**Hydraulic orange peel grapple for floating debris**

**Who needs it**
- Reservoir operators clear reeds and driftwood with a crane on a barge or the bank. Nets tear on trunks, and open forks lose the reeds.

**Work**
- Working load 2,000 kg. A trunk may lie 300 mm off centre.
- At least 14 kN at each tip.
- Closes within 5 s and opens within 4 s.
- Shut, neighbouring blades stand 10 to 50 mm apart over the lowest 300 mm of the bowl, to hold reeds and drain water.
- 300,000 grips in its life.

**Size and mass**
- At least 2.2 m between opposite tips when open; at most 2.9 m over everything.
- At most 1.75 m from shackle pin to lowest point, in any position.
- At most 1,650 kg.

**The crane**
- Shackle: 17 t, 42 mm pin, eyes 92 mm across. The grapple must lay over 20° each way in one direction.
- Oil: 200 bar, 100 l/min, two lines. The crane's stop vents both.
- Couplers: ISO 16028 size 19. The crane's closing line ends in a socket, its opening line in a plug.
- Each crane hose may pull with 1 kN.

**Safety and surroundings**
- A burst hose must not drop the load.
- A tine forced by a snag must yield, not break.
- If one tine is blocked, the others must still close.
- Outdoors, dipped in fresh water; trunks knock against it. Oil parts must be sheltered and joints greasable.

**Business**
- 40 a year, at a middle price: a working tool that owners repair themselves.
- We are a steel fabricator with plate cutting, rolling, sawing, welding, machining and painting. Local firms supply castings, forgings, heat treatment, plating, large boring, moulded parts and hydraulics.

## Design

**What the brief asks of the structure**

At the mass limit the hook carries (1,650 + 2,000) kg × 9.81 = 36 kN. A trunk held by two tines puts 9.8 kN on each tip. The harder cases are a tine driven against its stop and a tine forced by a snag.

**Bowl and layout**

1. **Six tines.** The wings of six blades reach 312 mm from each tine's middle, 187 mm beyond its box. Four blades would need about 312 × tan 45° / tan 30° = 540 mm, or 415 mm of overhang. The same pressure would then bend a wing nearly five times as hard.

2. **One cylinder inside each tine.**
   - One central cylinder must do the work of six: 6 × 127 kN × 188 mm = 143 kJ. With a 160 mm bore at 200 bar that takes 357 mm of stroke, or about 600 mm between pins. As they close, the tines reach 1,006 mm below their hinges, so above the hinges only about 140 mm of the height limit is left for its mountings and the eye. It would also link the tines together, so that a blocked one stops all.
   - Cylinders above the tine backs are easier to reach, but trunks strike them.
   - Inside the tines they are sheltered, and the hub stays low.

3. **Hinges 480 mm from the centre, 72° of travel.** Opposite tips stand 2 × (480 + 735) = 2,430 mm apart when open and 120 mm when shut.

**Force at the tip**

4. **Cylinder 90/50 × 200.** It pushes 20 N/mm² × 6,362 mm² = 127 kN. Its base pin sits 160 mm from the hinge at 45°, its rod pin 555 mm out. The lever is 134 mm open, 160 mm at most and 126 mm shut.
   - Worst tip force, shut: 127 × 126 / 1,001 = 16.0 kN. With a friction coefficient of 0.15 the pins take about 1.1 kN, which leaves 14.9 kN.
   - An 80 mm bore gives 12.7 kN before friction and fails.
   - One sixth of 100 l/min moves the rod at 44 mm/s, so 188 mm takes 4.3 s. Opening takes 3.0 s.

5. **Pressures in steps.** Supply 200 bar, shock valves 240, counterbalance valves 260, oil parts rated at least 315. The valves sit on the cylinder, so no hose lies between them and the load. A forced tine yields at 153 kN × 160 mm = 24.4 kNm. Closing against a blocked opening line raises that line to 200 × 6,362 / 4,398 = 289 bar, still below the rating.

**Tines that take knocks**

6. **Welded box of plate.** Cast tines need patterns, and an owner can weld plate. Side plates are 15 mm S355; the rolled shell is 10 mm wear steel, because it rubs on the load.

7. **Tip of 25 mm wear steel.** A push square to the tip reaches 24.4 kNm / 0.68 m = 36 kN. Where the tip leaves the blade, 180 mm up, this gives 6.5 kNm / 22,900 mm³ = 282 MPa, and about 310 MPa near the thin edge. S355 leaves little margin there.

8. **Stops at the root, not in the cylinder.** One 70 mm bar serves both ends of travel, and the piston keeps over 3 mm at each end, even with the thinnest shims. Shut, the stop takes 16.0 kNm / 0.114 m = 140 kN through a replaceable wear pad. Two bracket heels of 780 mm² each carry it at 90 MPa, or 180 MPa if only one bears. Shims under the pad set each tine.

9. **Doubled root.** The stop force adds to the cylinder's, and the hinge sees √(155² + 126²) = 200 kN. A 15 mm doubler inside each side plate makes the root 30 mm thick and joins bar to boss.

**Joints that work under water**

10. **Hinge pin Ø60 in 42CrMo4.** Each side carries 100 kN, 55.5 mm from bush centre to boss centre: 5.55 kNm / 21,000 mm³ = 264 MPa. A Ø50 pin would see about 460 MPa. Cylinder pins are Ø50. Hinges and cylinder eyes have hardened C45 bushes, with a lip seal outside every bush and grease fed from between them.

11. **Lifting link with one swing axis.** A second axis adds height. Instead, two bronze bushes 80 mm apart take the tilt of an off-centre load. I allow 1.6 kNm, which covers 18° of tilt: 36 kN × 140 mm × sin 18°. The link swings 26.3° each way.

**Oil to six tines**

12. **One drilled distributor in the hub.** It has no valve, so oil goes to whichever tine can still move. Twelve DN10 hoses arch over the tine roots, each with both ports in one upright plane, so the cylinder's swing bends it without twisting it.

13. **Supply hoses clamped to stays.** 1 kN at a clamp's upper edge, 83 mm above the plate, bends the 80 × 12 stay at 43 MPa and spares the fittings. A trunk can tear a bare hose that carries oil at 200 bar, so coils of flat steel wire cover these hoses from elbow to clamp and from clamp to coupler, and bend with them. The hose maker slips them on before he crimps the ends. The closing hose ends in a plug and the opening hose in a socket, so they can't be crossed.

**Making forty a year**

- Plates: laser or plasma cut; shell, back plate, hub body and drum rolled. No press or casting tools.
- Post and stop bar: sawn from stock, then milled.
- Bosses and sleeves: turned from hollow bar, welded in, then bored, because welding moves them.
- Pins and steel bushes: turned, hardened, ground.
- Distributor: turned from C45, drilled and tapped.
- Bought: cylinders with valve blocks, hoses, couplers, adapters, clamps, seals, bronze bushes, nipples and fasteners.
- Hub and tines: painted with bores masked. Link: zinc plated after welding.

**Assembly and service**

1. Weld each bracket pair to its sleeve and bore the bush seats.
2. Weld the hub, then the head plate with its post and stays.
3. Weld each tine in a jig and line-bore hinge and knee.
4. Paint; fit shims, bushes, seals and nipples.
5. Draw the distributor up through the hatch, bolt it, then fit adapters and hoses.
6. Pin the cylinders to the hub, slide the tines over them in opposite pairs, and fit pins and caps.
7. Bleed the cylinders, then shim the stop pads until the shut tips stand 60 mm from the centre line.
8. Fit cover, link, lifting pin, nut and split pin. Proof load.

The barrel pin comes out with the tine shut. A hole in each back plate lets a grease gun reach the rod eye.

**Check against the brief**

| Target | Verdict |
|---|---|
| 2,000 kg | Met by calculation: two tines alone, shut, need 9.8 kN × 0.42 m = 4.1 kNm each of 16; proof load to follow |
| 300 mm off centre | Met by calculation: 2,000 × 300 / 3,490 = 172 mm off, over 555 mm below the shackle pin, tilts it under 18°; 38 kN on the worse link bush, 16 MPa mean of about 40 allowed; 75 + 11 = 86 MPa in the link's 80 × 40 mm neck, which yields at 345 |
| 14 kN at the tip | Not yet shown: 14.9 kN at the worst position is only 6% over, with assumed pin friction and no seal friction; to be measured at 200 bar |
| Close 5 s, open 4 s | 4.3 s and 3.0 s at full flow before cushioning; the time that this adds is to be worked out with the cylinder maker |
| Blade gaps 10 to 50 mm | 12 to 45 mm as drawn, but a 0.5 mm shim step moves a blade by 3.7 mm; welding and hinge tolerances are to be worked out, and the gaps measured |
| 300,000 grips | To be tested: estimated 360,000 at the root welds if the hinge pin bears unevenly and every cycle runs stop to stop |
| Tips 2.2 m, width 2.9 m | Met: 2.43 m, and 2.62 m over the tines' corners |
| Height 1.75 m | Met: upright, 1.56 m at worst, 47° into closing, and 1.48 m shut; 1.68 m at worst when laid over 26° |
| Mass 1,650 kg | Estimated 1,490 kg without oil and the branch hoses' steel guards; to be weighed with them |
| Shackle, 20° swing | Met: Ø45 eye, 26.3° |
| Oil supply, couplers | Couplers and ratings match; the back pressure when opening is to be tested |
| Hose pull 1 kN | Met in the stay, at 43 of 355 MPa; the clamp's grip on the hose is to be tested |
| Burst hose, forced tine, blocked tine | Provided for by valves and shared supply; to be tested. No valve yields to a push sideways or against a stop: the tine's strength there is to be worked out |
| Sheltered oil parts, greasing | Missed: every pivot has a nipple, the cylinders lie in the tines, the distributor in its drum and the supply hoses in steel coils; but the branch hoses have only spiral guards, and a trunk can tear them too. Before release they need fixed steel guards that clear all moving parts. To be worked out are the room that each pair of hoses sweeps as its cylinder swings, and a guard that clears this, the tine's root and the spanners. The model still lacks these guards |
| 40 a year | Suits the processes |
| Middle price | Not costed |
| Owner repair | Pads, pins and bushes can be changed; new hinge or knee bosses need line boring, so the buyer must say if owners can get it |
| Outdoors, fresh water | Painted, plated and sealed; corrosion is to be tested |

**Weak spots still open**

- The tips leave a 120 mm opening at the bottom, and the bowl is open above the wings. If reeds slip out in a trial, the tips or the wings must change.
- A welded tine is too large for a small mill, so it needs a portable line borer or a boring mill.
- Opening sends back 145 l/min, which runs at 12 m/s in the 16 mm supply ways. The back pressure must be measured.
- Root life depends on how evenly the hinge pin bears, which must be measured before the life test.

design.py (build123d, millimetres) builds the pieces and their assembly, and ends with product, the parts list, where each made piece names the folder of its shop programs. Part 1 of 2:

FILE: design.py
"""Six-tine crane-hung hydraulic orange peel grapple for floating debris, open."""
import math

from build123d import *


# ---- Layout. Heights are above the tips of the open tines.
TINES = 6
PITCH = 360 / TINES
HINGE_R, HINGE_H = 480, 680  # tine hinges, from the centre line and above the tips
SWING = 72  # open to shut, where the tips stand 120 apart
WORKING_LOAD = 2000  # kg
PRESSURE, RATED_PRESSURE = 200, 315  # bar: the supply; the least that any oil part is rated for
SHOCK_PRESSURE, HOLD_PRESSURE = 240, 260  # bar at which a cylinder's shock valves and its counterbalance valves open
FLOW = 100  # litres a minute
OPEN_WIDTH, TIP_FORCE = 2600, 14000  # the least force at a tip in N
LEAD = 1  # lead-in chamfer of bores and spigots
FORK_LEAD = 5  # on the bosses, which guide a tine onto its sleeve and its rod eye
WELD_PLAY = 0.2  # on the diameter, round a boss that is welded in
LEDGE = 8  # back plate, strap, doublers and post cap are set in by this, and their fillets fill the corner
PIN_PLAY = 0.2  # comes off the pins; pressing closes a bush's bore by about 0.07
PRESS = 0.09  # goes on the bushes, in H7 seats

# ---- Tine, about its hinge: x outward, y up, z along the pin.
BOX_W = 250
SIDE_T, SKIN_T = 15, 10
KNEE = Vector(555, 20)
EAR_R, ROOT_EAR_R = 75, 85  # round the hinge, on the brackets and on the side plates
DOUBLER_KNEE_X, DOUBLER_L, DOUBLER_TOE, DOUBLER_R = 190, 380, 25, 100  # inside each side plate: where it starts to taper, its end, its height there, the bend
BOSS_PREP, BAR_PREP = 12, 10  # 45 degree bevels for the groove welds round the hinge boss and at the stop bar's ends
ROOT_TOP, ROOT_R = 195, 30
ROOT_X = -20  # the root leans out, so that a shut tine bares the barrel pin and its keeper
CREST, CREST_SLOPE, CREST_L = Vector(86, 216), 5, 380  # the straight top edge
KNEE_R, KNEE_BEND, KNEE_FLAT, SHIN_R = 265, 41, 20, 635  # the back's two curves
BACK_FROM, BACK_BEND = 223, 26  # the back plate starts along the top edge and ends on the second curve
GREASE_HOLE_D, GREASE_HOLE_AT = 50, 24  # over the rod eye's nipple; degrees into the first curve
STRAP_L, STRAP_RISE, STRAP_RAMP = 100, 10, 25
SHELL_CENTRE, SHELL_R = Vector(395, -380), 330
SHELL_ROOT, SHELL_END = 165, -500
SHELL_LIP = 135  # half width at the root; the blade ends as wide as the box
TOE_R = 25  # on the side plates, under water
SHELL_WING = [(0, SHELL_LIP), (30, 312), (36, 310), (90, 188)]  # degrees round the shell, half width
RIB_T, RIB_TOE, RIB_SNIPE = 10, 10, 12
UPPER_RIB, LOWER_RIB = (32, 180, 95), (73, 95, 80)  # degrees round the shell, length, height
TIP_L = 100  # at its full width
TIP_POINT_L, TIP_EDGE_W = 160, 50  # it tapers on to a blunt edge under water
TIP_T, TIP_LAND, TIP_BEVEL = 25, 6, 25
STOP_W, STOP_H = 70, 70  # one bar is both stops
STOP_BEVEL = 90 - SWING  # its underside stands upright when the tine is shut
PAD_L, PAD_W, PAD_T, PAD_R, PAD_PITCH = 165, 50, 12, 3, 60  # the wear pad of the shut stop; its screws lie between the heels
PAD_SHIM_T = 3  # a pack of 1 to 5 sets each tine: 0.5 moves its blade by 3.7

# ---- Pivots
HINGE_D, EYE_D = 60, 50
HEAD_T, HEAD_PLAY, HEAD_CORNER, END_FLOAT = 10, 0.5, 6, 0.5
HINGE_HEAD, KNEE_HEAD = (84, 35), (72, 30)  # diameter, axis to the flat that keeps the pin from turning
HINGE_SPIGOT, KNEE_SPIGOT, HINGE_COLLAR, KNEE_COLLAR = 100, 90, 116, 114
HINGE_PROUD, KNEE_PROUD = 18, 12  # the bosses stand out of the side plates, so that the pins bear close to the plates' middle
PIN_NOSE, PIN_NOSE_ANGLE, RELIEF_W, RELIEF_DEEP = 4, 15, 3, 0.8
SLEEVE_D, SLEEVE_L, SLEEVE_WAIST = 100, 176, 64
HINGE_BUSH, EYE_BUSH = (HINGE_D, 70, 55), (EYE_D, 60, 30)  # bore, seat, length
HINGE_SEAL_T, EYE_SEAL_T, SEAL_PRESS, SEAL_LIP = 5, 4, 0.3, 0.6  # the rim's and the lip's grip, on the diameter
GROOVE_W, GROOVE_DEEP = 5, 1.2
SHIM_T, SHIM_PLAY, EYE_PLAY = 2.5, 0.5, 1  # shims of 2 or 3 set the play of a tine that was welded narrow or wide
SHIM_SEAT, SHIM_SEAT_PLAY = 1.5, 0.6  # the recess in the hinge boss that a shim is bonded into
KEEPER_L, KEEPER_W, KEEPER_T, KEEPER_PITCH, KEEPER_R = 100, 30, 8, 70, 5  # axle holder DIN 15058
KEEPER_FLAT, KEEPER_PLAY, PIN_TAIL, PIN_PROUD = 15, 0.3, 16, 2
NIPPLE_D, NIPPLE_CORE, NIPPLE_DEEP, NIPPLE_SPOT, NIPPLE_SPOT_DEEP = 10, 9, 8, 16, 1  # DIN 71412 M10x1
M12, M12_CORE, M12_CLEAR, M12_MOUTH, M12_SINK = 12, 10.2, 13.5, 14, 26.9
M10, M10_CORE, M10_CLEAR = 10, 8.5, 11
PIN_THREAD_L, PIN_DRILL_L = 28, 35
DRILL_POINT = 140

# ---- Cylinder 90/50 x 200, about its base pin: x along the rod, y up
BARREL_ARM, BARREL_ANGLE = 160, 45  # base pin from the tine's hinge
BORE, ROD_D, STROKE, CLOSED, TUBE_D, ROD_PLAY = 90, 50, 200, 445, 105, 0.1
EYE_OD, BASE_EYE_W, ROD_EYE_W = 86, 108, 180  # the rod's eye is a cross tube that spans the tine
BARREL_FROM, BORE_FROM, PISTON_L, PISTON_NUT, BARREL_TO = 38, 86, 40, 8, 388
VALVE_X, VALVE_L, VALVE_W, VALVE_H = 76, 95, 100, 78  # the valve block, so placed that the hoses leave their ferrules abreast of the base pin
HOSE_Z = 20  # each branch hose lies with both its ports in one plane, so far beside the tine's middle, and the barrel's swing doesn't twist it
PORT_Y, PORT_DEEP, CROSS_AT = 62, 15, (30, 52)  # the ports in the block's face; the cross drillings of piston side and rod side, well behind the studs
SPANNER_ROOM = 28  # from the ports' axes to the flat on the base cap, so that adapters and hose nuts can be turned
CARTRIDGE_AF, CARTRIDGE_HEX_L, CARTRIDGE_D = 22, 12, 18  # the heads of its four cartridges
HOLD_Z, HOLD_L, SHOCK_AT, SHOCK_L = 34, 45, 45, 30  # the counterbalance valves stand in its front, the shock valves in its sides
PIPE_D, PIPE_BOSS_D = 16, 22

# ---- Hub
PLATE_T = 20
BASE_D, BASE_H, HATCH_D, NOTCH_R, NOTCH_PLAY = 780, 600, 230, 365, 1
BODY_D, BODY_T = 450, 15
DECK_D, DECK_HOLE, DECK_H = 660, 274, 850  # the hole lets a spanner up to the hoses' nuts
DRUM_D, DRUM_T = 324, 12  # it guards the distributor and its fittings
WINDOW_W, WINDOW_H, WINDOW_R = 76, 82, 12  # in the drum, for two hoses and a crowfoot spanner
FEED_WINDOW_W, FEED_WINDOW_TURN = 120, 8  # two also pass a supply elbow, and are turned so many degrees toward it
HEAD_PLATE_D, HEAD_PLATE_H, HEAD_EAR_W = 350, 995, 60  # its ears carry the hose stays
BRACKET_T, NOSE_X, NOSE_R, NOSE_FOOT, HEEL_L, HEEL_W, THROAT_R = 25, 170, 35, 40, 130, 55, 20
COVER_D, COVER_T, COVER_PCD, COVER_BOLTS, COVER_DRAIN = 305, 6, 270, 6, 30
POST_W, POST_T, POST_R, POST_TOP = 200, 12, 36, 1165
SLOT_W, SLOT_L, SLOT_R = 46, 160, 6  # for the link
GATE_W, GATE_L = 136, 104  # across the slot, for the link's sleeve and a grease gun
DRAIN_D, DRAIN_AT = 16, 72
LIFT_H, LIFT_D, POST_BOSS_D, POST_BOSS_PROUD = 1095, 60, 84, 6
POST_COLLAR_D = 96  # it sets a boss square on the post
LIFT_HEAD_D, LIFT_HEAD_T, LIFT_HEAD_AF = 80, 10, 70
LIFT_THREAD, LIFT_PITCH, LIFT_THREAD_L, LIFT_RELIEF, LIFT_SHORT = 48, 3, 36, 6, 6
NUT_AF, NUT_T, NUT_CROWN_D, NUT_CROWN_T, NUT_SLOT = 75, 30, 65, 12, 9  # DIN 937 M48x3
COTTER_D, COTTER_L, COTTER_AT = 8, 80, 26.5  # ISO 1234
LINK_T, LINK_PLAY, LINK_W, LINK_L, LINK_EAR_R, LINK_EYE_R = 40, 1.5, 80, 140, 65, 50
LINK_HOOK_D = 45  # for the 42 pin of a 17 t shackle, whose 92 eyes clear the cap by 10 at full swing
LINK_SLEEVE_D, LINK_SLEEVE_L = 90, 130  # it sets two bushes 80 apart, which bear the 1.6 kNm of a load 300 off centre with 19 MPa at their edges
LINK_BUSH_D, LINK_BUSH_L, OIL_HOLE, LIFT_PLAY = 65, 40, 8, 0.05  # wrapped bushes ISO 3547 take a seat H7 and a pin f7
LINK_NIPPLE_LEAN = 25  # from upright, so that a grease gun passes between cap and shackle
LINK_SWING = 26.3  # each way, until the link meets the end of the cap's slot

# ---- Distributor: two stars of drillings, about its underside
BLOCK_D, BLOCK_T, PILOT_D, PILOT_L, PILOT_HOLE = 180, 120, 23.8, 6, 24
FEED_SPOT_R, BRANCH_SPOT_R = 87, 83  # the ports' faces, along their axes
SHUT_LEVEL, OPEN_LEVEL = 29, 67  # piston sides; rod sides
FEED_TURN = 20  # degrees by which a supply port stands off a tine, away from that tine's port in the same star
BLOCK_BOLTS_AT = (2, 4, 5)  # in pitches from the first tine; the screws fit one way only
BRANCH_WAY, RING_WAY = 10, 12  # in a cylinder's block; in a star, where each way ends in the next, and the supply's way crosses their ring twice
BLOCK_PCD, BLOCK_BOLT_HOLE, BLOCK_BOLT_SINK, BLOCK_BOLT_DEEP = 100, 14, 20, 18
DRAW_THREAD_L, DRAW_DRILL_L = 24, 29  # M12 in the pilot, for a rod that draws the block up into place
# Ports ISO 1179-1, tapped three pitches deeper than their studs; studs ISO 1179-2; noses and nuts BS 5200, with the mouth of their 60 degree cone
G38 = dict(d=16.66, pitch=1.337, core=15.25, stud=12, tap=17, drill=20, spot=28, way=8, cone=14, af=22, hex=11, nose=12, nut=19, grip=9.5)
G34 = dict(d=26.44, pitch=1.814, core=24.5, stud=16, tap=22, drill=26, spot=42, way=16, cone=22.9, af=32, hex=15, nose=16, nut=23, grip=11.5)
STUD_COLLAR = 3  # it holds the stud's seal

# ---- Hoses
BRANCH_D, GUARD_D, BRANCH_FERRULE, BRANCH_GRIP = 17, 20, 23, 34  # DN10 SAE 100R16, 330 bar, bends to R65, in a spiral guard
BOWS = [(-93, 356), (-100, 373)]  # the crown of the closing and of the opening hose, from the hinge; the slack for the barrel's swing sets it
SUPPLY_D, SUPPLY_BORE, SUPPLY_FERRULE, SUPPLY_GRIP, SUPPLY_SOCKET = 28.5, 19, 36, 48, 38  # DN19 compact spiral hose, bends to R120 inside
ELBOW_D, ELBOW_LEG, ELBOW_R = 22, 65, 33  # long drop
SHUT_HOSE = [143, (135, 105), 45]  # straights, and bends as radius and angle: it arches over the post
OPEN_HOSE = [143, (200, 10), (200, -24), 45]  # it rises beside the post
PLUG_D, PLUG_L, PLUG_NOSE, PLUG_NOSE_L, PLUG_GROOVE = 40, 62, 30, 22, (11, 16, 27)  # ISO 16028 size 19; the locking groove from the face, and its diameter
SOCKET_D, SOCKET_L, SOCKET_SLEEVE_L, SOCKET_STEP, COUPLER_AF = 46, 78, 40, 2, 36  # ISO 16028 size 19
CLAMP_L, CLAMP_W, CLAMP_HALF, CLAMP_BORE, CLAMP_PITCH, CLAMP_PLATE_T = 70, 30, 24, 28, 45, 8  # DIN 3015-2 group 4
CLAMP_FREE = 45  # hose between an elbow's ferrule and its clamp, over 1.5 diameters
CLAMP_SHIM_T = 3  # a pack of 0 to 6 brings the clamp into line with its elbow
COIL_D, COIL_BORE, COIL_GRIP, COIL_PLAY = 36, 30, 20, 1  # flat steel wire round the supply hoses; the length that grips the hose, and the gap at each end
STAY_W, STAY_T, STAY_R, STAY_DROP, STAY_RIM = 80, 12, 8, 10, 20  # it reaches under the head plate and over its upper holes

UP = (Align.CENTER, Align.CENTER, Align.MIN)
DOWN = (Align.CENTER, Align.CENTER, Align.MAX)


def heading(degrees):
    return Vector(math.cos(math.radians(degrees)), math.sin(math.radians(degrees)))


def normal(slope):
    """Outward from a tine's back or shell where it falls by this angle."""
    return heading(90 - slope)


def shut(point):
    """Where a point of the tine comes to when the grab is shut."""
    return Vector(point).rotate(Axis.Z, -SWING)


def point_depth(diameter):
    return diameter / 2 / math.tan(math.radians(DRILL_POINT / 2))


def on_nose(port):
    """From a port's face to the rim of the nut on its adapter."""
    return port["hex"] + port["nose"] - port["grip"]


INNER = BOX_W / 2 - SIDE_T
ROOT_INNER = INNER - SIDE_T
KNEE_CENTRE = CREST + heading(-CREST_SLOPE) * CREST_L - normal(CREST_SLOPE) * KNEE_R
SHIN_SLOPE = CREST_SLOPE + KNEE_BEND
SHIN_CENTRE = KNEE_CENTRE + normal(SHIN_SLOPE) * (KNEE_R - SHIN_R) + heading(-SHIN_SLOPE) * KNEE_FLAT
BACK_START = CREST + heading(-CREST_SLOPE) * BACK_FROM
BELLY = SHELL_CENTRE.Y + SHELL_R
SHELL_FACE_X = SHELL_CENTRE.X + SHELL_R + SKIN_T
STOP_RISE = STOP_W * math.tan(math.radians(STOP_BEVEL))
STOP_AT = Pos(SHELL_ROOT - STOP_W, BELLY)
PAD_SEAT = Plane(Vector(0, STOP_RISE) + heading(-STOP_BEVEL) * PAD_W / 2, x_dir=(0, 0, 1), z_dir=-normal(STOP_BEVEL)).location  # on the stop bar
PAD_HOLES = [Pos(side * PAD_PITCH / 2, 0) for side in (1, -1)]
HEEL_X = shut((STOP_AT * PAD_SEAT * Pos(0, 0, PAD_SHIM_T + PAD_T)).position).X
BASE_PIN = heading(BARREL_ANGLE) * BARREL_ARM
PINS_OPEN, PINS_SHUT = (KNEE - BASE_PIN).length, (shut(KNEE) - BASE_PIN).length
CYLINDER_SLOPE, CYLINDER_SLOPE_SHUT = (math.degrees(math.atan2(v.Y, v.X)) for v in (KNEE - BASE_PIN, shut(KNEE) - BASE_PIN))
BRACKET_IN = BASE_EYE_W / 2 + EYE_PLAY
BRACKET_OUT = BRACKET_IN + BRACKET_T
KEEPER_X = KEEPER_FLAT + KEEPER_PLAY + KEEPER_W / 2
KEEPER_BOLTS = [BASE_PIN + Vector(side * KEEPER_PITCH / 2, KEEPER_X) for side in (1, -1)]
HINGE_FACE, KNEE_FACE = BOX_W / 2 + HINGE_PROUD, BOX_W / 2 + KNEE_PROUD
HINGE_BOSS_L = HINGE_FACE - SLEEVE_L / 2 - SHIM_PLAY - SHIM_T + SHIM_SEAT
KNEE_BOSS_L = KNEE_FACE - ROD_EYE_W / 2 - EYE_PLAY
HINGE_PIN_L, KNEE_PIN_L = (2 * (face - HEAD_T) + END_FLOAT for face in (HINGE_FACE, KNEE_FACE))
BACK_W = BOX_W - 2 * LEDGE
BRACKET_LEAN = math.degrees(math.asin((BRACKET_IN + BRACKET_OUT) / BODY_D))
BRACKET_BACK_IN, BRACKET_BACK_OUT = ((BODY_D / 2 - z * heading(BRACKET_LEAN).Y) / heading(BRACKET_LEAN).X - HINGE_R for z in (BRACKET_IN, BRACKET_OUT))
BODY_H, DRUM_H = DECK_H - BASE_H - PLATE_T, HEAD_PLATE_H - DECK_H - PLATE_T
BLOCK_H = HEAD_PLATE_H - BLOCK_T
POST_H = HEAD_PLATE_H + PLATE_T
POST_L = POST_TOP - POST_T - POST_H
POST_SPAN = POST_W + 2 * POST_BOSS_PROUD
POST_BOSS_L = (POST_SPAN - LINK_SLEEVE_L) / 2 - LINK_PLAY
LINK_BUSH_Z = (LINK_SLEEVE_L - LINK_BUSH_L) / 2 - HINGE_SEAL_T
PORT_ANGLES = [k * PITCH for k in range(TINES)]
STARS = [(SHUT_LEVEL, -HOSE_Z), (OPEN_LEVEL, HOSE_Z)]
BRANCH_PORTS = [(at, level, aside) for at in PORT_ANGLES for level, aside in STARS]
FEED_PORTS = [(PITCH + FEED_TURN, SHUT_LEVEL, 0), (-FEED_TURN, OPEN_LEVEL, 0)]
RING_PAST = HOSE_Z * math.tan(math.radians(PITCH / 2))
BLOCK_BOLT_PLACES = [heading(k * PITCH) * BLOCK_PCD / 2 for k in BLOCK_BOLTS_AT]
WINDOWS = [(-FEED_WINDOW_TURN, FEED_WINDOW_W), (PITCH + FEED_WINDOW_TURN, FEED_WINDOW_W), *[(at, WINDOW_W) for at in PORT_ANGLES[2:]]]
WINDOW_Z = (SHUT_LEVEL + OPEN_LEVEL) / 2 + DRUM_H - BLOCK_T
ELBOW_REACH = G34["nut"] + ELBOW_LEG + ELBOW_R
SUPPLY_R = FEED_SPOT_R + on_nose(G34) + ELBOW_REACH
HEAD_EAR_R = SUPPLY_R - CLAMP_HALF - CLAMP_SHIM_T - STAY_T
STAY_FOOT = HEAD_PLATE_H - STAY_DROP
CLAMP_UPS = [BLOCK_H + level + ELBOW_R + SUPPLY_GRIP + CLAMP_FREE + CLAMP_W / 2 - STAY_FOOT for _, level, _ in FEED_PORTS]
STAY_HOLES = [(side * CLAMP_PITCH / 2, up) for up in CLAMP_UPS for side in (1, -1)]
COIL_UP = SUPPLY_SOCKET + CLAMP_FREE + CLAMP_W + COIL_PLAY  # along the hose, just past its clamp
COVER_BOLT_PLACES = [heading(k * 360 / COVER_BOLTS) * COVER_PCD / 2 for k in range(COVER_BOLTS)]
DRAIN_PLACES = [Vector(DRAIN_AT, -DRAIN_AT), Vector(-DRAIN_AT, DRAIN_AT)]


def turned(outline):
    """Revolves an outline of (radius, z) about z."""
    with BuildPart(mode=Mode.PRIVATE) as body:
        with BuildSketch(Plane.XZ):
            Polygon(*outline, align=None)
        revolve(axis=Axis.Z)
    return body.part


def stepped(steps):
    """The outline of a hole along +z from its (diameter, to depth) steps."""
    outline, start = [(0, 0)], 0
    for d, end in steps:
        outline += [(d / 2, start), (d / 2, end)]
        start = end
    return outline + [(0, start)]


def blind_tapped(thread_l, drill_l):
    """M12 along +z."""
    return turned(stepped([(M12, thread_l), (M12_CORE, drill_l)])[:-1] + [(0, drill_l + point_depth(M12_CORE))])


def rolled_hole(d, radius, thickness):
    """A round hole of the flat blank after rolling about z to that outside radius; it lies along +x."""
    spread = math.tan(d / 2 / (radius - thickness / 2))
    with BuildPart(mode=Mode.PRIVATE) as hole:
        for x in (radius - 2 * thickness, radius + thickness):
            with BuildSketch(Plane.YZ.offset(x)):
                Ellipse(x * spread, d / 2)
        loft()
    return hole.part


# ---------------------------------------------------------------- Tine


def back_line(below):
    """The edges of the back plate's face that lies so far under its outside, from the window down."""
    start = BACK_START - normal(CREST_SLOPE) * below
    with BuildLine(mode=Mode.PRIVATE) as line:
        crest = PolarLine(start, CREST_L - BACK_FROM, -CREST_SLOPE)
        knee = JernArc(crest @ 1, crest % 1, KNEE_R - below, -KNEE_BEND)
        flat = PolarLine(knee @ 1, KNEE_FLAT, -SHIN_SLOPE)
        JernArc(flat @ 1, flat % 1, SHIN_R - below, -BACK_BEND)
    return line.edges()


def back_end(below):
    return SHIN_CENTRE + normal(SHIN_SLOPE + BACK_BEND) * (SHIN_R - below)


def tangent_point(point, radius, side):
    """Where a line from the point touches a circle round the hinge; side 1 is anticlockwise from it."""
    return heading(math.degrees(math.atan2(point.Y, point.X) + side * math.acos(radius / point.length))) * radius


def make_side_plate():
    along, out = heading(-CREST_SLOPE), normal(CREST_SLOPE)
    pad = CREST + out * STRAP_RISE
    heel, root = Vector(SHELL_ROOT, BELLY), Vector(ROOT_X, ROOT_TOP)
    ear, nape = tangent_point(heel, ROOT_EAR_R, -1), tangent_point(root, ROOT_EAR_R, 1)
    toe = Vector(SHIN_CENTRE.X + math.sqrt(SHIN_R ** 2 - (SHELL_END - SHIN_CENTRE.Y) ** 2), SHELL_END)
    with BuildPart() as plate:
        with BuildSketch() as outline:
            with BuildLine():
                Polyline(nape, root, (pad.X - STRAP_RAMP, ROOT_TOP), pad, pad + along * STRAP_L,
                         CREST + along * (STRAP_L + STRAP_RISE), BACK_START, BACK_START - out * SKIN_T)
                add(back_line(SKIN_T))  # the seat of the back plate
                Line(back_end(SKIN_T), back_end(0))
                RadiusArc(back_end(0), toe, SHIN_R)
                Polyline(toe, (SHELL_FACE_X, SHELL_END), (SHELL_FACE_X, SHELL_CENTRE.Y))
                RadiusArc((SHELL_FACE_X, SHELL_CENTRE.Y), (SHELL_CENTRE.X, BELLY + SKIN_T), -SHELL_R - SKIN_T)
                Polyline((SHELL_CENTRE.X, BELLY + SKIN_T), (SHELL_ROOT, BELLY + SKIN_T), heel, ear)
                RadiusArc(ear, nape, ROOT_EAR_R)
            make_face()
            fillet(outline.vertices().sort_by_distance(root)[0], ROOT_R)
            fillet(outline.vertices().sort_by_distance(toe)[0], TOE_R)
            Circle((HINGE_SPIGOT + WELD_PLAY) / 2, mode=Mode.SUBTRACT)
            with Locations(KNEE):
                Circle((KNEE_SPIGOT + WELD_PLAY) / 2, mode=Mode.SUBTRACT)
        extrude(amount=SIDE_T, dir=(0, 0, 1))
    return plate.part


def doubler(bevel_z):
    """It takes the stops' forces from bar to boss. Its top edge passes under the barrel pin, and its face at bevel_z looks into the tine."""
    r, floor, heel = ROOT_EAR_R - LEDGE, BELLY + SKIN_T, Vector(SHELL_ROOT, BELLY)
    ear, seat = tangent_point(heel, r, -1), (HINGE_COLLAR + WELD_PLAY) / 2
    with BuildPart() as plate:
        with BuildSketch() as outline:
            with BuildLine():
                Polyline((0, r), (DOUBLER_KNEE_X, r), (DOUBLER_L, floor + DOUBLER_TOE), (DOUBLER_L, floor), (SHELL_ROOT, floor), heel, ear)
                ThreePointArc(ear, (-r, 0), (0, r))
            make_face()
            fillet(outline.vertices().sort_by_distance((DOUBLER_KNEE_X, r))[0], DOUBLER_R)
            Circle(seat, mode=Mode.SUBTRACT)
        extrude(amount=SIDE_T, dir=(0, 0, 1))
        chamfer(plate.edges().filter_by(lambda e: e.is_closed).sort_by_distance((0, 0, bevel_z))[0], BOSS_PREP)
    return plate.part


def make_left_doubler():
    return doubler(SIDE_T)


def make_right_doubler():
    return doubler(0)


def make_back_plate():
    grease_hole = rolled_hole(GREASE_HOLE_D, KNEE_R, SKIN_T)
    with BuildPart() as plate:
        with BuildSketch():
            with BuildLine():
                add(back_line(0))
                Line(back_end(0), back_end(SKIN_T))
                add(back_line(SKIN_T))
                Line(BACK_START - normal(CREST_SLOPE) * SKIN_T, BACK_START)
            make_face()
        extrude(amount=BACK_W / 2, both=True)
        with Locations(Location(KNEE_CENTRE, 90 - CREST_SLOPE - GREASE_HOLE_AT)):
            add(grease_hole, mode=Mode.SUBTRACT)
    return plate.part


def shell_station(degrees, run=0):
    """A plane across the shell: x along the pin, y out through the plate from its inside."""
    return Plane(SHELL_CENTRE + normal(degrees) * SHELL_R + heading(-degrees) * run, x_dir=(0, 0, 1), z_dir=-heading(-degrees))


def make_shell():
    """One rolled plate: belly, wings and blade. Shut, the blades stand 12 to 45 from their neighbours, and drain there."""
    widest = max(w for _, w in SHELL_WING) + SKIN_T
    edges = [[(shell_station(0, SHELL_ROOT - SHELL_CENTRE.X), SHELL_LIP), (shell_station(0), SHELL_LIP)],
             *[[(shell_station(a + (b - a) * k / 6), u + (v - u) * k / 6) for k in range(7)] for (a, u), (b, v) in zip(SHELL_WING, SHELL_WING[1:])],
             [(shell_station(90), SHELL_WING[-1][1]), (shell_station(90, SHELL_CENTRE.Y - SHELL_END), BOX_W / 2)]]
    with BuildPart() as shell:
        with BuildSketch():
            with BuildLine():
                for r in (SHELL_R, SHELL_R + SKIN_T):
                    belly = Line((SHELL_ROOT, SHELL_CENTRE.Y + r), SHELL_CENTRE + Vector(0, r))
                    curve = JernArc(belly @ 1, belly % 1, r, -90)
                    Line(curve @ 1, (SHELL_CENTRE.X + r, SHELL_END))
                Line((SHELL_ROOT, BELLY), (SHELL_ROOT, BELLY + SKIN_T))
                Line((SHELL_FACE_X - SKIN_T, SHELL_END), (SHELL_FACE_X, SHELL_END))
            make_face()
        extrude(amount=widest, both=True)
        for side in (1, -1):
            for stations in edges:  # the blank's straight edges, square to the plate
                for plane, half in stations:
                    with BuildSketch(plane):
                        with Locations((side * (half + widest / 2), 0)):
                            Rectangle(widest, 3 * SKIN_T)
                loft(mode=Mode.SUBTRACT)
    return shell.part


def rib(length, height):
    with BuildPart() as plate:
        with BuildSketch():
            Polygon((RIB_SNIPE, 0), (length, 0), (length, RIB_TOE), (RIB_TOE, height), (0, height), (0, RIB_SNIPE), align=None)
        extrude(amount=RIB_T)
    return plate.part


def make_upper_rib():
    return rib(*UPPER_RIB[1:])


def make_lower_rib():
    return rib(*LOWER_RIB[1:])


def make_strap():
    with BuildPart() as strap:
        Box(STRAP_L, BACK_W, SKIN_T, align=UP)
    return strap.part


def make_tip():
    """Its blunt edge lies along y at x = 0. Shut, the six points fill the bottom of the bowl."""
    run = (TIP_T - TIP_LAND) / math.tan(math.radians(TIP_BEVEL))
    half = [(0, TIP_EDGE_W / 2), (TIP_POINT_L, INNER), (TIP_POINT_L + TIP_L, INNER)]
    with BuildPart() as tip:
        with BuildSketch():
            Polygon(*[(x, -y) for x, y in half], *reversed(half), align=None)
        extrude(amount=TIP_T)
        with BuildSketch(Plane.XZ):
            Polygon((0, TIP_LAND), (run, TIP_T), (0, TIP_T), align=None)
        extrude(amount=INNER, both=True, mode=Mode.SUBTRACT)
    return tip.part


def make_stop_bar():
    """Open, its top meets the brackets' chins. Shut, the pad on its underside meets their heels."""
    hole = blind_tapped(PIN_THREAD_L, PIN_DRILL_L)
    with BuildPart() as bar:
        with BuildSketch():
            Polygon((0, STOP_RISE), (STOP_W, 0), (STOP_W, STOP_H), (0, STOP_H), align=None)
        extrude(amount=ROOT_INNER, both=True)
        chamfer(bar.edges().filter_by(Plane.XY).filter_by(Axis.Y, reverse=True), BAR_PREP)
        with Locations(*[PAD_SEAT * place * Rot(180, 0, 0) for place in PAD_HOLES]):
            add(hole, mode=Mode.SUBTRACT)
    return bar.part


def pad_outline():
    with BuildSketch(mode=Mode.PRIVATE) as outline:
        RectangleRounded(PAD_L, PAD_W, PAD_R)
    return outline.sketch


def make_stop_pad():
    with BuildPart() as pad:
        extrude(pad_outline(), amount=PAD_T)
        with Locations(*[place * Pos(0, 0, PAD_T) for place in PAD_HOLES]):
            CounterSinkHole(M12_CLEAR / 2, M12_SINK / 2, counter_sink_angle=90)
    return pad.part


def make_stop_shim():
    with BuildPart() as shim:
        extrude(pad_outline(), amount=PAD_SHIM_T)
        with Locations(*PAD_HOLES):
            Hole(M12_CLEAR / 2)
    return shim.part


def head_outline(head, grow=0):
    """A pin's head, its cap and their pockets: round, with a flat toward +y."""
    d, flat = head
    with BuildSketch(mode=Mode.PRIVATE) as outline:
        Circle(d / 2 + grow)
        with Locations((0, flat + grow + d / 2)):
            Rectangle(d, d, mode=Mode.SUBTRACT)
        if grow:
            fillet(outline.vertices().group_by(Axis.Y)[-1], HEAD_CORNER)
    return outline.sketch


def boss_outline(spigot, collar_d, proud, length):
    """The outside of a boss, from its outer face at z = 0 to its inner face."""
    r, collar, shoulder = spigot / 2, collar_d / 2, -proud - SIDE_T
    return [(r - LEAD, 0), (r, -LEAD), (r, shoulder), (collar, shoulder), (collar, FORK_LEAD - length), (collar - FORK_LEAD, -length)]


def bore_mouth(d, end, recess=False):
    """From a boss's inner face into its bore, through the shim's recess if it has one."""
    seat, floor = (SLEEVE_D + SHIM_SEAT_PLAY) / 2, end + SHIM_SEAT * recess
    return [(seat, end), (seat, floor)] * recess + [(d / 2 + LEAD, floor), (d / 2, floor + LEAD)]


HINGE_BOSS = boss_outline(HINGE_SPIGOT, HINGE_COLLAR, HINGE_PROUD, HINGE_BOSS_L), bore_mouth(HINGE_D, -HINGE_BOSS_L, recess=True), HINGE_D, HINGE_HEAD
KNEE_BOSS = boss_outline(KNEE_SPIGOT, KNEE_COLLAR, KNEE_PROUD, KNEE_BOSS_L), bore_mouth(EYE_D, -KNEE_BOSS_L), EYE_D, KNEE_HEAD


def boss(outside, mouth, d, head):
    """Put into a side plate from within and welded on both sides. Its bore keeps stock, and is bored in line with its mate when the whole tine is welded."""
    with BuildPart() as part:
        add(turned([(0, 0), *outside, *mouth, (d / 2, -HEAD_T - LEAD), (d / 2 + LEAD, -HEAD_T), (0, -HEAD_T)]))
        extrude(head_outline(head, HEAD_PLAY), amount=-HEAD_T, mode=Mode.SUBTRACT)
    return part.part


def make_hinge_boss():
    return boss(*HINGE_BOSS)


def make_knee_boss():
    return boss(*KNEE_BOSS)


# ---------------------------------------------------------------- Pins, bushes and keepers

PIN_NOSE_DROP = PIN_NOSE * math.tan(math.radians(PIN_NOSE_ANGLE))


def pin_hole():
    """M12 along +z, with a 60 degree mouth for the lathe's centre."""
    mouth = (M12_MOUTH - M12) / 2 / math.tan(math.radians(30))
    return turned([(0, 0), (M12_MOUTH / 2, 0), (M12 / 2, mouth), (M12 / 2, PIN_THREAD_L), (M12_CORE / 2, PIN_THREAD_L),
                   (M12_CORE / 2, PIN_DRILL_L), (0, PIN_DRILL_L + point_depth(M12_CORE))])


def headed_pin(d, head, length):
    """The head's underside is z = 0."""
    r = (d - PIN_PLAY) / 2
    with BuildPart() as pin:
        add(turned([(0, -length), (r - PIN_NOSE_DROP, -length), (r, PIN_NOSE - length), (r, -RELIEF_W), (r - RELIEF_DEEP, -RELIEF_W), (r - RELIEF_DEEP, 0), (0, 0)]))
        extrude(head_outline(head), amount=HEAD_T)
        with Locations((0, 0, -length)):
            add(pin_hole(), mode=Mode.SUBTRACT)
    return pin.part


def make_hinge_pin():
    return headed_pin(HINGE_D, HINGE_HEAD, HINGE_PIN_L)


def make_knee_pin():
    return headed_pin(EYE_D, KNEE_HEAD, KNEE_PIN_L)


def pin_cap(head):
    with BuildPart() as cap:
        extrude(head_outline(head), amount=HEAD_T)
        with Locations((0, 0, HEAD_T)):
            CounterSinkHole(M12_CLEAR / 2, M12_SINK / 2, counter_sink_angle=90)
    return cap.part


def make_hinge_cap():
    return pin_cap(HINGE_HEAD)


def make_knee_cap():
    return pin_cap(KNEE_HEAD)


BARREL_PIN_ENDS = (-BRACKET_OUT - PIN_PROUD, BRACKET_OUT + PIN_TAIL)


def make_barrel_pin():
    r, (low, high) = (EYE_D - PIN_PLAY) / 2, BARREL_PIN_ENDS
    with BuildPart() as pin:
        add(turned([(0, low), (r - PIN_NOSE_DROP, low), (r, low + PIN_NOSE), (r, high - LEAD), (r - LEAD, high), (0, high)]))
        with Locations((-KEEPER_FLAT - r, 0, BRACKET_OUT + KEEPER_T / 2)):
            Box(EYE_D - PIN_PLAY, EYE_D, KEEPER_T + 2 * KEEPER_PLAY, mode=Mode.SUBTRACT)  # for the keeper
        with Locations(Location((0, 0, high), (180, 0, 0))):
            add(pin_hole(), mode=Mode.SUBTRACT)  # for a puller
    return pin.part


def make_keeper():
    with BuildPart() as keeper:
        with BuildSketch():
            RectangleRounded(KEEPER_W, KEEPER_L, KEEPER_R)
            with GridLocations(0, KEEPER_PITCH, 1, 2):
                Circle(M12_CLEAR / 2, mode=Mode.SUBTRACT)
        extrude(amount=KEEPER_T)
    return keeper.part


def bush(bore, seat, length):
    r, big, mid = bore / 2, (seat + PRESS) / 2, length / 2
    with BuildPart() as part:
        add(turned([(r + LEAD, 0), (big - LEAD, 0), (big, LEAD), (big, length - LEAD), (big - LEAD, length), (r + LEAD, length), (r, length - LEAD), (r, LEAD)]))
        with Locations((0, 0, mid)):
            Cylinder(r + GROOVE_DEEP, GROOVE_W, mode=Mode.SUBTRACT)  # holds grease
    return part.part


def make_hinge_bush():
    return bush(*HINGE_BUSH)


def make_eye_bush():
    return bush(*EYE_BUSH)


def make_thrust_shim():
    with BuildPart() as shim:
        Cylinder(SLEEVE_D / 2, SHIM_T, align=UP)
        Hole((HINGE_D + SHIM_PLAY) / 2)
    return shim.part


# ---------------------------------------------------------------- Hub


def make_base_plate():
    with BuildPart() as plate:
        with BuildSketch():
            Circle(BASE_D / 2)
            Circle(HATCH_D / 2, mode=Mode.SUBTRACT)
            with PolarLocations(BASE_D / 2, TINES):  # each notch sets a pair of brackets
                Rectangle(BASE_D - 2 * NOTCH_R, 2 * (BRACKET_OUT + NOTCH_PLAY), mode=Mode.SUBTRACT)
        extrude(amount=PLATE_T)
        with Locations(*COVER_BOLT_PLACES):
            Hole(M10 / 2)
    return plate.part


def make_hub_body():
    with BuildPart() as body:
        Cylinder(BODY_D / 2, BODY_H, align=UP)
        Hole(BODY_D / 2 - BODY_T)
    return body.part


def bracket(inner_z, tapped=(), heel_x=HEEL_X):
    """About the hinge, like the tine, with its inner face at inner_z. The stop bar meets its chin when open, and the stop pad its milled heel when shut."""
    back = BRACKET_BACK_OUT
    foot, top, chin = BASE_H + PLATE_T - HINGE_H, DECK_H - HINGE_H, BELLY + STOP_H
    notch = NOTCH_R + NOTCH_PLAY - HINGE_R
    heel = Vector(heel_x, -HEEL_L)
    throat = [Vector(math.sqrt(EAR_R ** 2 - chin ** 2), chin), Vector(heel.X, -math.sqrt(EAR_R ** 2 - heel.X ** 2))]
    with BuildPart() as plate:
        with BuildSketch() as outline:
            with BuildLine():
                Polyline(throat[1], heel, (HEEL_X - HEEL_W, heel.Y), (notch, foot - PLATE_T), (notch, foot), (back, foot), (back, top),
                         (NOSE_X, top), (NOSE_X, NOSE_FOOT), (SHELL_ROOT, chin), throat[0])
                RadiusArc(*throat, EAR_R)
            make_face()
            fillet(outline.vertices().sort_by_distance((NOSE_X, top))[0], NOSE_R)
            fillet([outline.vertices().sort_by_distance(corner)[0] for corner in throat], THROAT_R)
        extrude(amount=BRACKET_T, dir=(0, 0, 1))
        Hole((SLEEVE_D + WELD_PLAY) / 2)
        with Locations(BASE_PIN):
            Hole(EYE_D / 2)
        chamfer(plate.edges().filter_by(GeomType.CIRCLE).filter_by(lambda e: e.is_closed and abs(e.radius - EYE_D / 2) < 0.01), LEAD)
        with BuildSketch(Plane.XZ):  # the back edge is bevelled to lie on the round body
            Polygon((back, BRACKET_T - inner_z), (back, inner_z), (BRACKET_BACK_IN, inner_z), align=None)
        extrude(amount=top + PLATE_T, both=True, mode=Mode.SUBTRACT)
        for place in tapped:
            with Locations(place):
                Hole(M12 / 2)
    return plate.part


def make_bracket():
    return bracket(BRACKET_T)


def make_keeper_bracket():
    return bracket(0, KEEPER_BOLTS)


SLEEVE_SEAT_L = HINGE_BUSH[2] + HINGE_SEAL_T


def nipple_hole(d, z=0):
    """Through the wall of a sleeve of that diameter, from -y."""
    way = stepped([(NIPPLE_SPOT, NIPPLE_SPOT_DEEP), (NIPPLE_D, NIPPLE_SPOT_DEEP + NIPPLE_DEEP), (NIPPLE_CORE, d / 4)])
    return Location((0, -d / 2, z), (-90, 0, 0)) * turned(way)


def make_hinge_sleeve():
    big, seat, end = SLEEVE_D / 2, HINGE_BUSH[1] / 2, SLEEVE_L / 2
    half = [(SLEEVE_WAIST / 2, end - SLEEVE_SEAT_L), (seat, end - SLEEVE_SEAT_L), (seat, end - LEAD), (seat + LEAD, end), (big - LEAD, end), (big, end - LEAD)]
    with BuildPart() as sleeve:
        add(turned(half + [(r, -z) for r, z in reversed(half)]))
        add(nipple_hole(SLEEVE_D), mode=Mode.SUBTRACT)  # the nipple feeds the room between the bushes
    return sleeve.part


def make_deck():
    with BuildPart() as deck:
        Cylinder(DECK_D / 2, PLATE_T, align=UP)
        Hole(DECK_HOLE / 2)
    return deck.part


def make_drum():
    """Rolled and welded as a plain ring, with its seam in a post. The windows are milled afterwards."""
    with BuildPart() as drum:
        Cylinder(DRUM_D / 2, DRUM_H, align=UP)
        Hole(DRUM_D / 2 - DRUM_T)
        for at, width in WINDOWS:
            with BuildSketch(Plane(port_place(at, WINDOW_Z, 0, 0))):
                RectangleRounded(width, WINDOW_H, WINDOW_R)
            extrude(amount=DRUM_D, mode=Mode.SUBTRACT)
    return drum.part


def make_head_plate():
    """Its ears stand over the drum's two wide windows, which clocks it."""
    with BuildPart() as plate:
        with BuildSketch():
            Circle(HEAD_PLATE_D / 2)
            for at, *_ in FEED_PORTS:
                with Locations(Rot(0, 0, at)):
                    Rectangle(HEAD_EAR_R, HEAD_EAR_W, align=(Align.MIN, Align.CENTER))
        extrude(amount=PLATE_T)
        Hole(PILOT_HOLE / 2)
        with Locations(*BLOCK_BOLT_PLACES):
            Hole(M12 / 2)
        with Locations(*DRAIN_PLACES):
            Hole(DRAIN_D / 2)
    return plate.part


def make_hose_stay():
    """About its foot, with holes for either hose's clamp, which takes the pull of the crane's hose off the fittings."""
    with BuildPart() as stay:
        with BuildSketch():
            RectangleRounded(STAY_W, max(CLAMP_UPS) + STAY_RIM, STAY_R, align=(Align.CENTER, Align.MIN))
        extrude(amount=STAY_T)
        with Locations(*STAY_HOLES):
            Hole(M10 / 2)
    return stay.part


def clamp_strip(thickness):
    with BuildPart() as strip:
        Box(CLAMP_L, CLAMP_W, thickness, align=UP)
        with GridLocations(CLAMP_PITCH, 0, 2, 1):
            Hole(M10_CLEAR / 2)
    return strip.part


def make_clamp_shim():
    return clamp_strip(CLAMP_SHIM_T)


def make_post():
    with BuildPart() as post:
        with BuildSketch():
            RectangleRounded(POST_W, POST_W, POST_R)
            offset(amount=-POST_T, mode=Mode.SUBTRACT)
        extrude(amount=POST_L)
        with BuildSketch(Plane.YZ):
            with Locations((0, LIFT_H - POST_H)):
                Circle((POST_BOSS_D + WELD_PLAY) / 2)
        extrude(amount=POST_W, both=True, mode=Mode.SUBTRACT)
    return post.part


def make_post_cap():
    with BuildPart() as cap:
        with BuildSketch():
            RectangleRounded(POST_W - 2 * LEDGE, POST_W - 2 * LEDGE, POST_R - LEDGE)
            RectangleRounded(SLOT_W, SLOT_L, SLOT_R, mode=Mode.SUBTRACT)
            RectangleRounded(GATE_W, GATE_L, POST_T, mode=Mode.SUBTRACT)
        extrude(amount=POST_T)
    return cap.part


POST_BOSS_BORE = LIFT_D + PIN_PLAY  # the pin's size is set by the link's bushes


def make_post_boss():
    """Bored in line with its mate in the welded post. Its outer face is z = 0."""
    r, big, collar = POST_BOSS_BORE / 2, POST_BOSS_D / 2, POST_COLLAR_D / 2
    with BuildPart() as part:
        add(turned([(r + LEAD, 0), (collar, 0), (collar, -POST_BOSS_PROUD), (big, -POST_BOSS_PROUD), (big, LEAD - POST_BOSS_L), (big - LEAD, -POST_BOSS_L),
                    (r + LEAD, -POST_BOSS_L), (r, LEAD - POST_BOSS_L), (r, -LEAD)]))
    return part.part


def make_hub_cover():
    with BuildPart() as cover:
        with BuildSketch():
            Circle(COVER_D / 2)
            Circle(COVER_DRAIN / 2, mode=Mode.SUBTRACT)
            with Locations(*COVER_BOLT_PLACES):
                Circle(M10_CLEAR / 2, mode=Mode.SUBTRACT)
        extrude(amount=COVER_T)
    return cover.part


def make_link():
    """The lifting eye: it swings in the post and takes the crane's shackle."""
    with BuildPart() as link:
        with BuildSketch() as outline:
            Circle(LINK_EAR_R)
            Rectangle(LINK_W, LINK_L, align=(Align.CENTER, Align.MIN))
            with Locations((0, LINK_L)):
                Circle(LINK_EYE_R)
            fillet([v for v in outline.vertices() if abs(abs(v.X) - LINK_W / 2) < 0.01], LINK_T / 2)
            with Locations((0, LINK_L)):
                Circle(LINK_HOOK_D / 2, mode=Mode.SUBTRACT)
            Circle((LINK_SLEEVE_D + WELD_PLAY) / 2, mode=Mode.SUBTRACT)
        extrude(amount=LINK_T)
        chamfer(link.edges().filter_by(GeomType.CIRCLE).filter_by(lambda e: e.is_closed), LEAD)
    return link.part


def make_link_sleeve():
    """Welded through the link, then bored. Each end takes a bush, under its own nipple, and a seal."""
    big, seat, seal, end = LINK_SLEEVE_D / 2, LINK_BUSH_D / 2, HINGE_BUSH[1] / 2, LINK_SLEEVE_L / 2
    floor = end - HINGE_SEAL_T
    half = [(seat, floor - LEAD), (seat + LEAD, floor), (seal, floor), (seal, end - LEAD), (seal + LEAD, end), (big - LEAD, end), (big, end - LEAD)]
    with BuildPart() as sleeve:
        add(turned(half + [(r, -z) for r, z in reversed(half)]))
        for side in (1, -1):
            add(nipple_hole(LINK_SLEEVE_D, side * LINK_BUSH_Z), mode=Mode.SUBTRACT)
    return sleeve.part


LIFT_SHANK_L, LIFT_PIN_L = POST_SPAN - LIFT_SHORT, POST_SPAN + LIFT_THREAD_L


def make_lifting_pin():
    r, thread = (LIFT_D - LIFT_PLAY) / 2, LIFT_THREAD / 2
    with BuildPart() as pin:
        add(turned([(0, -LIFT_PIN_L), (thread - LIFT_PITCH, -LIFT_PIN_L), (thread, LIFT_PITCH - LIFT_PIN_L), (thread, -LIFT_SHANK_L - LIFT_RELIEF),
                    (thread - LIFT_PITCH, -LIFT_SHANK_L - LIFT_RELIEF), (thread - LIFT_PITCH, -LIFT_SHANK_L), (r - PIN_NOSE_DROP, -LIFT_SHANK_L),
                    (r, PIN_NOSE - LIFT_SHANK_L), (r, -RELIEF_W), (r - RELIEF_DEEP, -RELIEF_W), (r - RELIEF_DEEP, 0), (0, 0)]))
        with BuildSketch():
            Circle(LIFT_HEAD_D / 2)
            Rectangle(LIFT_HEAD_D, LIFT_HEAD_AF, mode=Mode.INTERSECT)
        extrude(amount=LIFT_HEAD_T)
        with Locations(Location((0, 0, -POST_SPAN - COTTER_AT), (90, 0, 0))):
            Cylinder(COTTER_D / 2, LIFT_D, mode=Mode.SUBTRACT)
    return pin.part


def port_place(at, level, aside, radius):
    """On the distributor, z pointing out of the port and y up; aside is anticlockwise from above."""
    return Plane(heading(at) * radius + heading(at + 90) * aside + Vector(0, 0, level), x_dir=heading(at + 90), z_dir=heading(at)).location


def port_drilling(port, spot_r, way, past):
    """Along +z from the block's rim: spot face, thread, tapping hole, and an oil way that ends so far past the axis."""
    big = BLOCK_D / 2
    outline = stepped([(port["spot"], big - spot_r), (port["d"], big - spot_r + port["tap"]), (port["core"], big - spot_r + port["drill"]), (way, big + past)])
    return turned(outline[:-1] + [(0, big + past + point_depth(way))])


FEED_DRILLING, BRANCH_DRILLING = (G34, FEED_SPOT_R, G34["way"], HOSE_Z), (G38, BRANCH_SPOT_R, RING_WAY, RING_PAST)

def make_distributor():
    big, pilot, top = BLOCK_D / 2, PILOT_D / 2, BLOCK_T + PILOT_L
    feed, branch = port_drilling(*FEED_DRILLING), port_drilling(*BRANCH_DRILLING)
    draw_hole = blind_tapped(DRAW_THREAD_L, DRAW_DRILL_L)
    with BuildPart() as block:
        add(turned([(0, 0), (big - LEAD, 0), (big, LEAD), (big, BLOCK_T - LEAD), (big - LEAD, BLOCK_T), (pilot, BLOCK_T), (pilot, top - LEAD), (pilot - LEAD, top), (0, top)]))
        for drilling, ports in ((feed, FEED_PORTS), (branch, BRANCH_PORTS)):
            for port in ports:
                with Locations(port_place(*port, big) * Rot(180, 0, 0)):
                    add(drilling, mode=Mode.SUBTRACT)
        with Locations(*[Location(place, (180, 0, 0)) for place in BLOCK_BOLT_PLACES]):
            CounterBoreHole(BLOCK_BOLT_HOLE / 2, BLOCK_BOLT_SINK / 2, BLOCK_BOLT_DEEP, depth=BLOCK_T)
        with Locations(Location((0, 0, top), (180, 0, 0))):
            add(draw_hole, mode=Mode.SUBTRACT)
    return block.part


# ---------------------------------------------------------------- Bought parts


def hexagon(af, z, length):
    with BuildPart(mode=Mode.PRIVATE) as part:
        with BuildSketch(Plane.XY.offset(z)):
            RegularPolygon(af / 2, 6, major_radius=False)
        extrude(amount=length)
    return part.part


def rod_along_x(d, start, end, y=0, z=0, mode=Mode.ADD):
    with Locations(Location(((start + end) / 2, y, z), (0, 90, 0))):
        Cylinder(d / 2, abs(end - start), mode=mode)


def eye_bore(width):
    """Two bush seats with a shoulder, and a grease way from -y between them."""
    seat, land = EYE_BUSH[1] / 2, width / 2 - EYE_SEAL_T - EYE_BUSH[2]
    half = [(seat - 3, land), (seat, land), (seat, width / 2), (0, width / 2)]
    with BuildPart(mode=Mode.PRIVATE) as bore:
        add(turned([(r, -z) for r, z in reversed(half)] + half))
        with Locations(Location((0, -EYE_OD / 2, 0), (-90, 0, 0))):
            add(turned(stepped([(NIPPLE_SPOT, NIPPLE_SPOT_DEEP), (NIPPLE_D, NIPPLE_SPOT_DEEP + NIPPLE_DEEP), (4, EYE_OD / 2)])))
    return bore.part


BORE_TO = BORE_FROM + PISTON_NUT + PISTON_L + STROKE
BASE_NIPPLE_TURN, ROD_NIPPLE_TURN = -90, 186  # the second looks through the back plate's hole


def make_barrel():
    """With its valve block welded on. The oil ways are drawn as they stand open; the cartridges' insides and their pilot and relief ways are left out"""
    way, ends = G38["way"], (BORE_FROM + 5, BORE_TO)
    with BuildPart() as barrel:
        add(turned([(0, BARREL_FROM - 8), (TUBE_D / 2 - 8, BARREL_FROM - 8), (TUBE_D / 2, BARREL_FROM), (TUBE_D / 2, BARREL_TO - 14), (TUBE_D / 2 - 2, BARREL_TO - 14),
                    (TUBE_D / 2 - 2, BARREL_TO - 2), (TUBE_D / 2 - 4, BARREL_TO), (0, BARREL_TO)]).rotate(Axis.Y, 90))
        with Locations((0, PORT_Y - SPANNER_ROOM, 0)):
            Box(VALVE_X, TUBE_D, TUBE_D, align=(Align.MIN, Align.MIN, Align.CENTER), mode=Mode.SUBTRACT)  # the flat under the fittings
        Cylinder(EYE_OD / 2, BASE_EYE_W)
        with Locations((VALVE_X, 0, 0)):
            Box(VALVE_L, VALVE_H, VALVE_W, align=(Align.MIN, Align.MIN, Align.CENTER))
        head = hexagon(CARTRIDGE_AF, 0, CARTRIDGE_HEX_L)
        for side in (1, -1):
            for seat, length in ((Plane((VALVE_X + VALVE_L, PORT_Y, side * HOLD_Z), z_dir=(1, 0, 0)), HOLD_L),
                                 (Plane((VALVE_X + SHOCK_AT, PORT_Y, side * VALVE_W / 2), z_dir=(0, 0, side)), SHOCK_L)):
                with Locations(seat):
                    add(head)
                    Cylinder(CARTRIDGE_D / 2, length, align=UP)
        rod_along_x(PIPE_D, VALVE_X + VALVE_L, BORE_TO, y=PORT_Y)  # a steel pipe to the rod side
        with Locations(Location((BORE_TO, 0, 0), (-90, 0, 0))):
            Cylinder(PIPE_BOSS_D / 2, PORT_Y + PIPE_BOSS_D / 2, align=UP)
        rod_along_x(BORE, BORE_FROM, BORE_TO, mode=Mode.SUBTRACT)
        rod_along_x(ROD_D + ROD_PLAY, BORE_TO, BARREL_TO, mode=Mode.SUBTRACT)
        for side, x, depth in zip((1, -1), ends, CROSS_AT):
            cross = VALVE_X + depth
            rod_along_x(G38["d"], VALVE_X, VALVE_X + PORT_DEEP, PORT_Y, side * HOSE_Z, Mode.SUBTRACT)
            rod_along_x(BRANCH_WAY, VALVE_X, cross + BRANCH_WAY / 2, PORT_Y, side * HOSE_Z, Mode.SUBTRACT)
            with Locations((cross, PORT_Y, side * HOSE_Z / 2)):
                Cylinder(way / 2, HOSE_Z, mode=Mode.SUBTRACT)
            rod_along_x(BRANCH_WAY, x - side * BRANCH_WAY / 2, cross + side * BRANCH_WAY / 2, PORT_Y, mode=Mode.SUBTRACT)
            with Locations(Location((x, PORT_Y, 0), (90, 0, 0))):
                Cylinder(way / 2, PORT_Y - ROD_D / 2 - BRANCH_WAY / 2, align=UP, mode=Mode.SUBTRACT)
        add(eye_bore(BASE_EYE_W).rotate(Axis.Z, BASE_NIPPLE_TURN), mode=Mode.SUBTRACT)
    return barrel.part


def make_rod():
    """About its eye."""
    tail = BORE_FROM - CLOSED
    with BuildPart() as rod:
        Cylinder(EYE_OD / 2, ROD_EYE_W)
        chamfer(rod.edges().filter_by(GeomType.CIRCLE), 2 * LEAD)
        rod_along_x(ROD_D, tail, -EYE_BUSH[1] / 2)
        rod_along_x(BORE - ROD_PLAY, tail + PISTON_NUT, tail + PISTON_NUT + PISTON_L)
        add(eye_bore(ROD_EYE_W).rotate(Axis.Z, ROD_NIPPLE_TURN), mode=Mode.SUBTRACT)
    return rod.part


def dust_seal(bore, seat, thickness):
    lip, rim = (bore - PIN_PLAY - SEAL_LIP) / 2, (seat + SEAL_PRESS) / 2
    with BuildPart() as seal:
        add(turned([(lip + 1.5, 0), (rim, 0), (rim, thickness), (rim - 1.5, thickness), (rim - 1.5, 1.5), (lip + 2, 1.5),
                    (lip + 1, thickness), (lip, thickness), (lip, thickness - 1)]))
    return seal.part


def make_hinge_seal():
    return dust_seal(*HINGE_BUSH[:2], HINGE_SEAL_T)


def make_eye_seal():
    return dust_seal(*EYE_BUSH[:2], EYE_SEAL_T)


def make_link_bush():
    """Its oil hole looks toward -y. The grease pockets of its bore are left out"""
    with BuildPart() as part:
        Cylinder(LINK_BUSH_D / 2, LINK_BUSH_L)
        Hole(LIFT_D / 2)
        chamfer(part.edges().filter_by(GeomType.CIRCLE), 0.5)
        with BuildSketch(Plane.XZ):
            Circle(OIL_HOLE / 2)
        extrude(amount=LINK_BUSH_D, mode=Mode.SUBTRACT)
    return part.part


NIPPLE_THREAD_L = 5.5


def make_grease_nipple():
    with BuildPart() as nipple:
        add(turned([(0, -NIPPLE_THREAD_L), (NIPPLE_D / 2, -NIPPLE_THREAD_L), (NIPPLE_D / 2, 0), (3, 0), (3, 3), (2.45, 4.4), (2.45, 5.8), (3.25, 6.8), (3.25, 7.9), (1.6, 10.5), (0, 10.5)]))
        add(hexagon(11, 0, 3))
    return nipple.part


def flange_bolt(d, length, af, height, flange):
    with BuildPart() as bolt:
        add(turned([(0, -length), (d / 2 - 1, -length), (d / 2, 1 - length), (d / 2, 0), (flange / 2, 0), (flange / 2, 0.15 * d), (af / 2 - 0.5, 0.35 * d), (0, 0.35 * d)]))
        add(hexagon(af, 0, height))
    return bolt.part


def make_keeper_bolt():
    return flange_bolt(M12, 25, 16, 11.5, 26.6)


def make_cover_bolt():
    return flange_bolt(M10, 20, 15, 9.2, 22.3)


def make_cap_screw():
    sink = (M12_SINK - M12) / 2
    with BuildPart() as screw:
        add(turned([(0, -35), (M12 / 2 - 1.2, -35), (M12 / 2, -33.8), (M12 / 2, -sink), (M12_SINK / 2, 0), (0, 0)]))
        add(hexagon(8, -5.3, 5.3), mode=Mode.SUBTRACT)
    return screw.part


def socket_screw(d, length, head, key):
    with BuildPart() as screw:
        add(turned([(0, -length), (d / 2 - 0.6, -length), (d / 2, 0.6 - length), (d / 2, 0), (head / 2, 0), (head / 2, 0.9 * d), (head / 2 - 0.09 * d, d), (0, d)]))
        add(hexagon(key, 0.45 * d, 0.55 * d), mode=Mode.SUBTRACT)
    return screw.part


def make_block_screw():
    return socket_screw(M12, 120, 18, 10)


def make_clamp_screw():
    return socket_screw(M10, 70, 16, 8)


def make_lifting_nut():
    with BuildPart() as nut:
        add(hexagon(NUT_AF, 0, NUT_T - NUT_CROWN_T))
        Cylinder(NUT_CROWN_D / 2, NUT_T, align=UP)
        Hole(LIFT_THREAD / 2)
        with Locations((0, 0, NUT_T)):
            with PolarLocations(0, 4, angular_range=180):
                Box(NUT_AF, NUT_SLOT, NUT_CROWN_T - 1, align=DOWN, mode=Mode.SUBTRACT)
    return nut.part


def make_split_pin():
    """Its eye sits in a slot of the nut, with its foot at z = 0. One leg is bent over the pin's end, the other over the nut's crown."""
    d, gap, eye_r, eye_z, turn = COTTER_D - 0.6, 0.07, 3.7, 8.7, 60
    foot_r = (eye_z ** 2 + gap ** 2 - eye_r ** 2) / (2 * (eye_r - gap))
    x, z = (foot_r + gap) * eye_r / (foot_r + eye_r), foot_r * eye_z / (foot_r + eye_r)
    with BuildPart() as pin:
        for side, straight in ((1, LIFT_THREAD - 2), (-1, (LIFT_THREAD + NUT_AF) / 2)):
            with BuildSketch() as wire:
                Circle(d / 2)
                with Locations((side * (gap - d), 0)):
                    Rectangle(2 * d, 2 * d, mode=Mode.SUBTRACT)
            with BuildLine(Plane.XZ) as leg:
                Line((side * gap, 0), (side * gap, -straight))
                bend = TangentArc((side * gap, -straight), (side * (gap + d - d * heading(turn).X), -straight - d * heading(turn).Y), tangent=(0, -1))
                Line(bend @ 1, bend @ 1 + (bend % 1) * (COTTER_L - straight - bend.length))
            sweep(wire.sketch, path=leg.line)
        with BuildLine(Plane.XZ) as loop:
            foot = TangentArc((-gap, 0), (-x, z), tangent=(0, 1))
            eye = TangentArc((-x, z), (x, z), tangent=foot % 1)
            TangentArc((x, z), (gap, 0), tangent=eye % 1)
        sweep(wire.sketch, path=loop.line)
    return pin.part


def cone_depth(port):
    return (port["cone"] - port["way"]) / 2 / math.tan(math.radians(30))


def adapter(port):
    """Stud end below z = 0; the hose's nut goes on the nose."""
    r, way, top = port["d"] / 2, port["way"] / 2, port["hex"] + port["nose"]
    with BuildPart() as part:
        add(turned([(0, -port["stud"]), (r, -port["stud"]), (r, 0), (port["af"] / 2 - 0.1, 0), (port["af"] / 2 - 0.1, STUD_COLLAR), (r, STUD_COLLAR), (r, top), (0, top)]))
        add(hexagon(port["af"], STUD_COLLAR, port["hex"] - STUD_COLLAR))
        add(turned([(0, -port["stud"]), (way, -port["stud"]), (way, top - cone_depth(port)), (port["cone"] / 2, top), (0, top)]), mode=Mode.SUBTRACT)
    return part.part


def make_branch_adapter():
    return adapter(G38)


def make_supply_adapter():
    return adapter(G34)
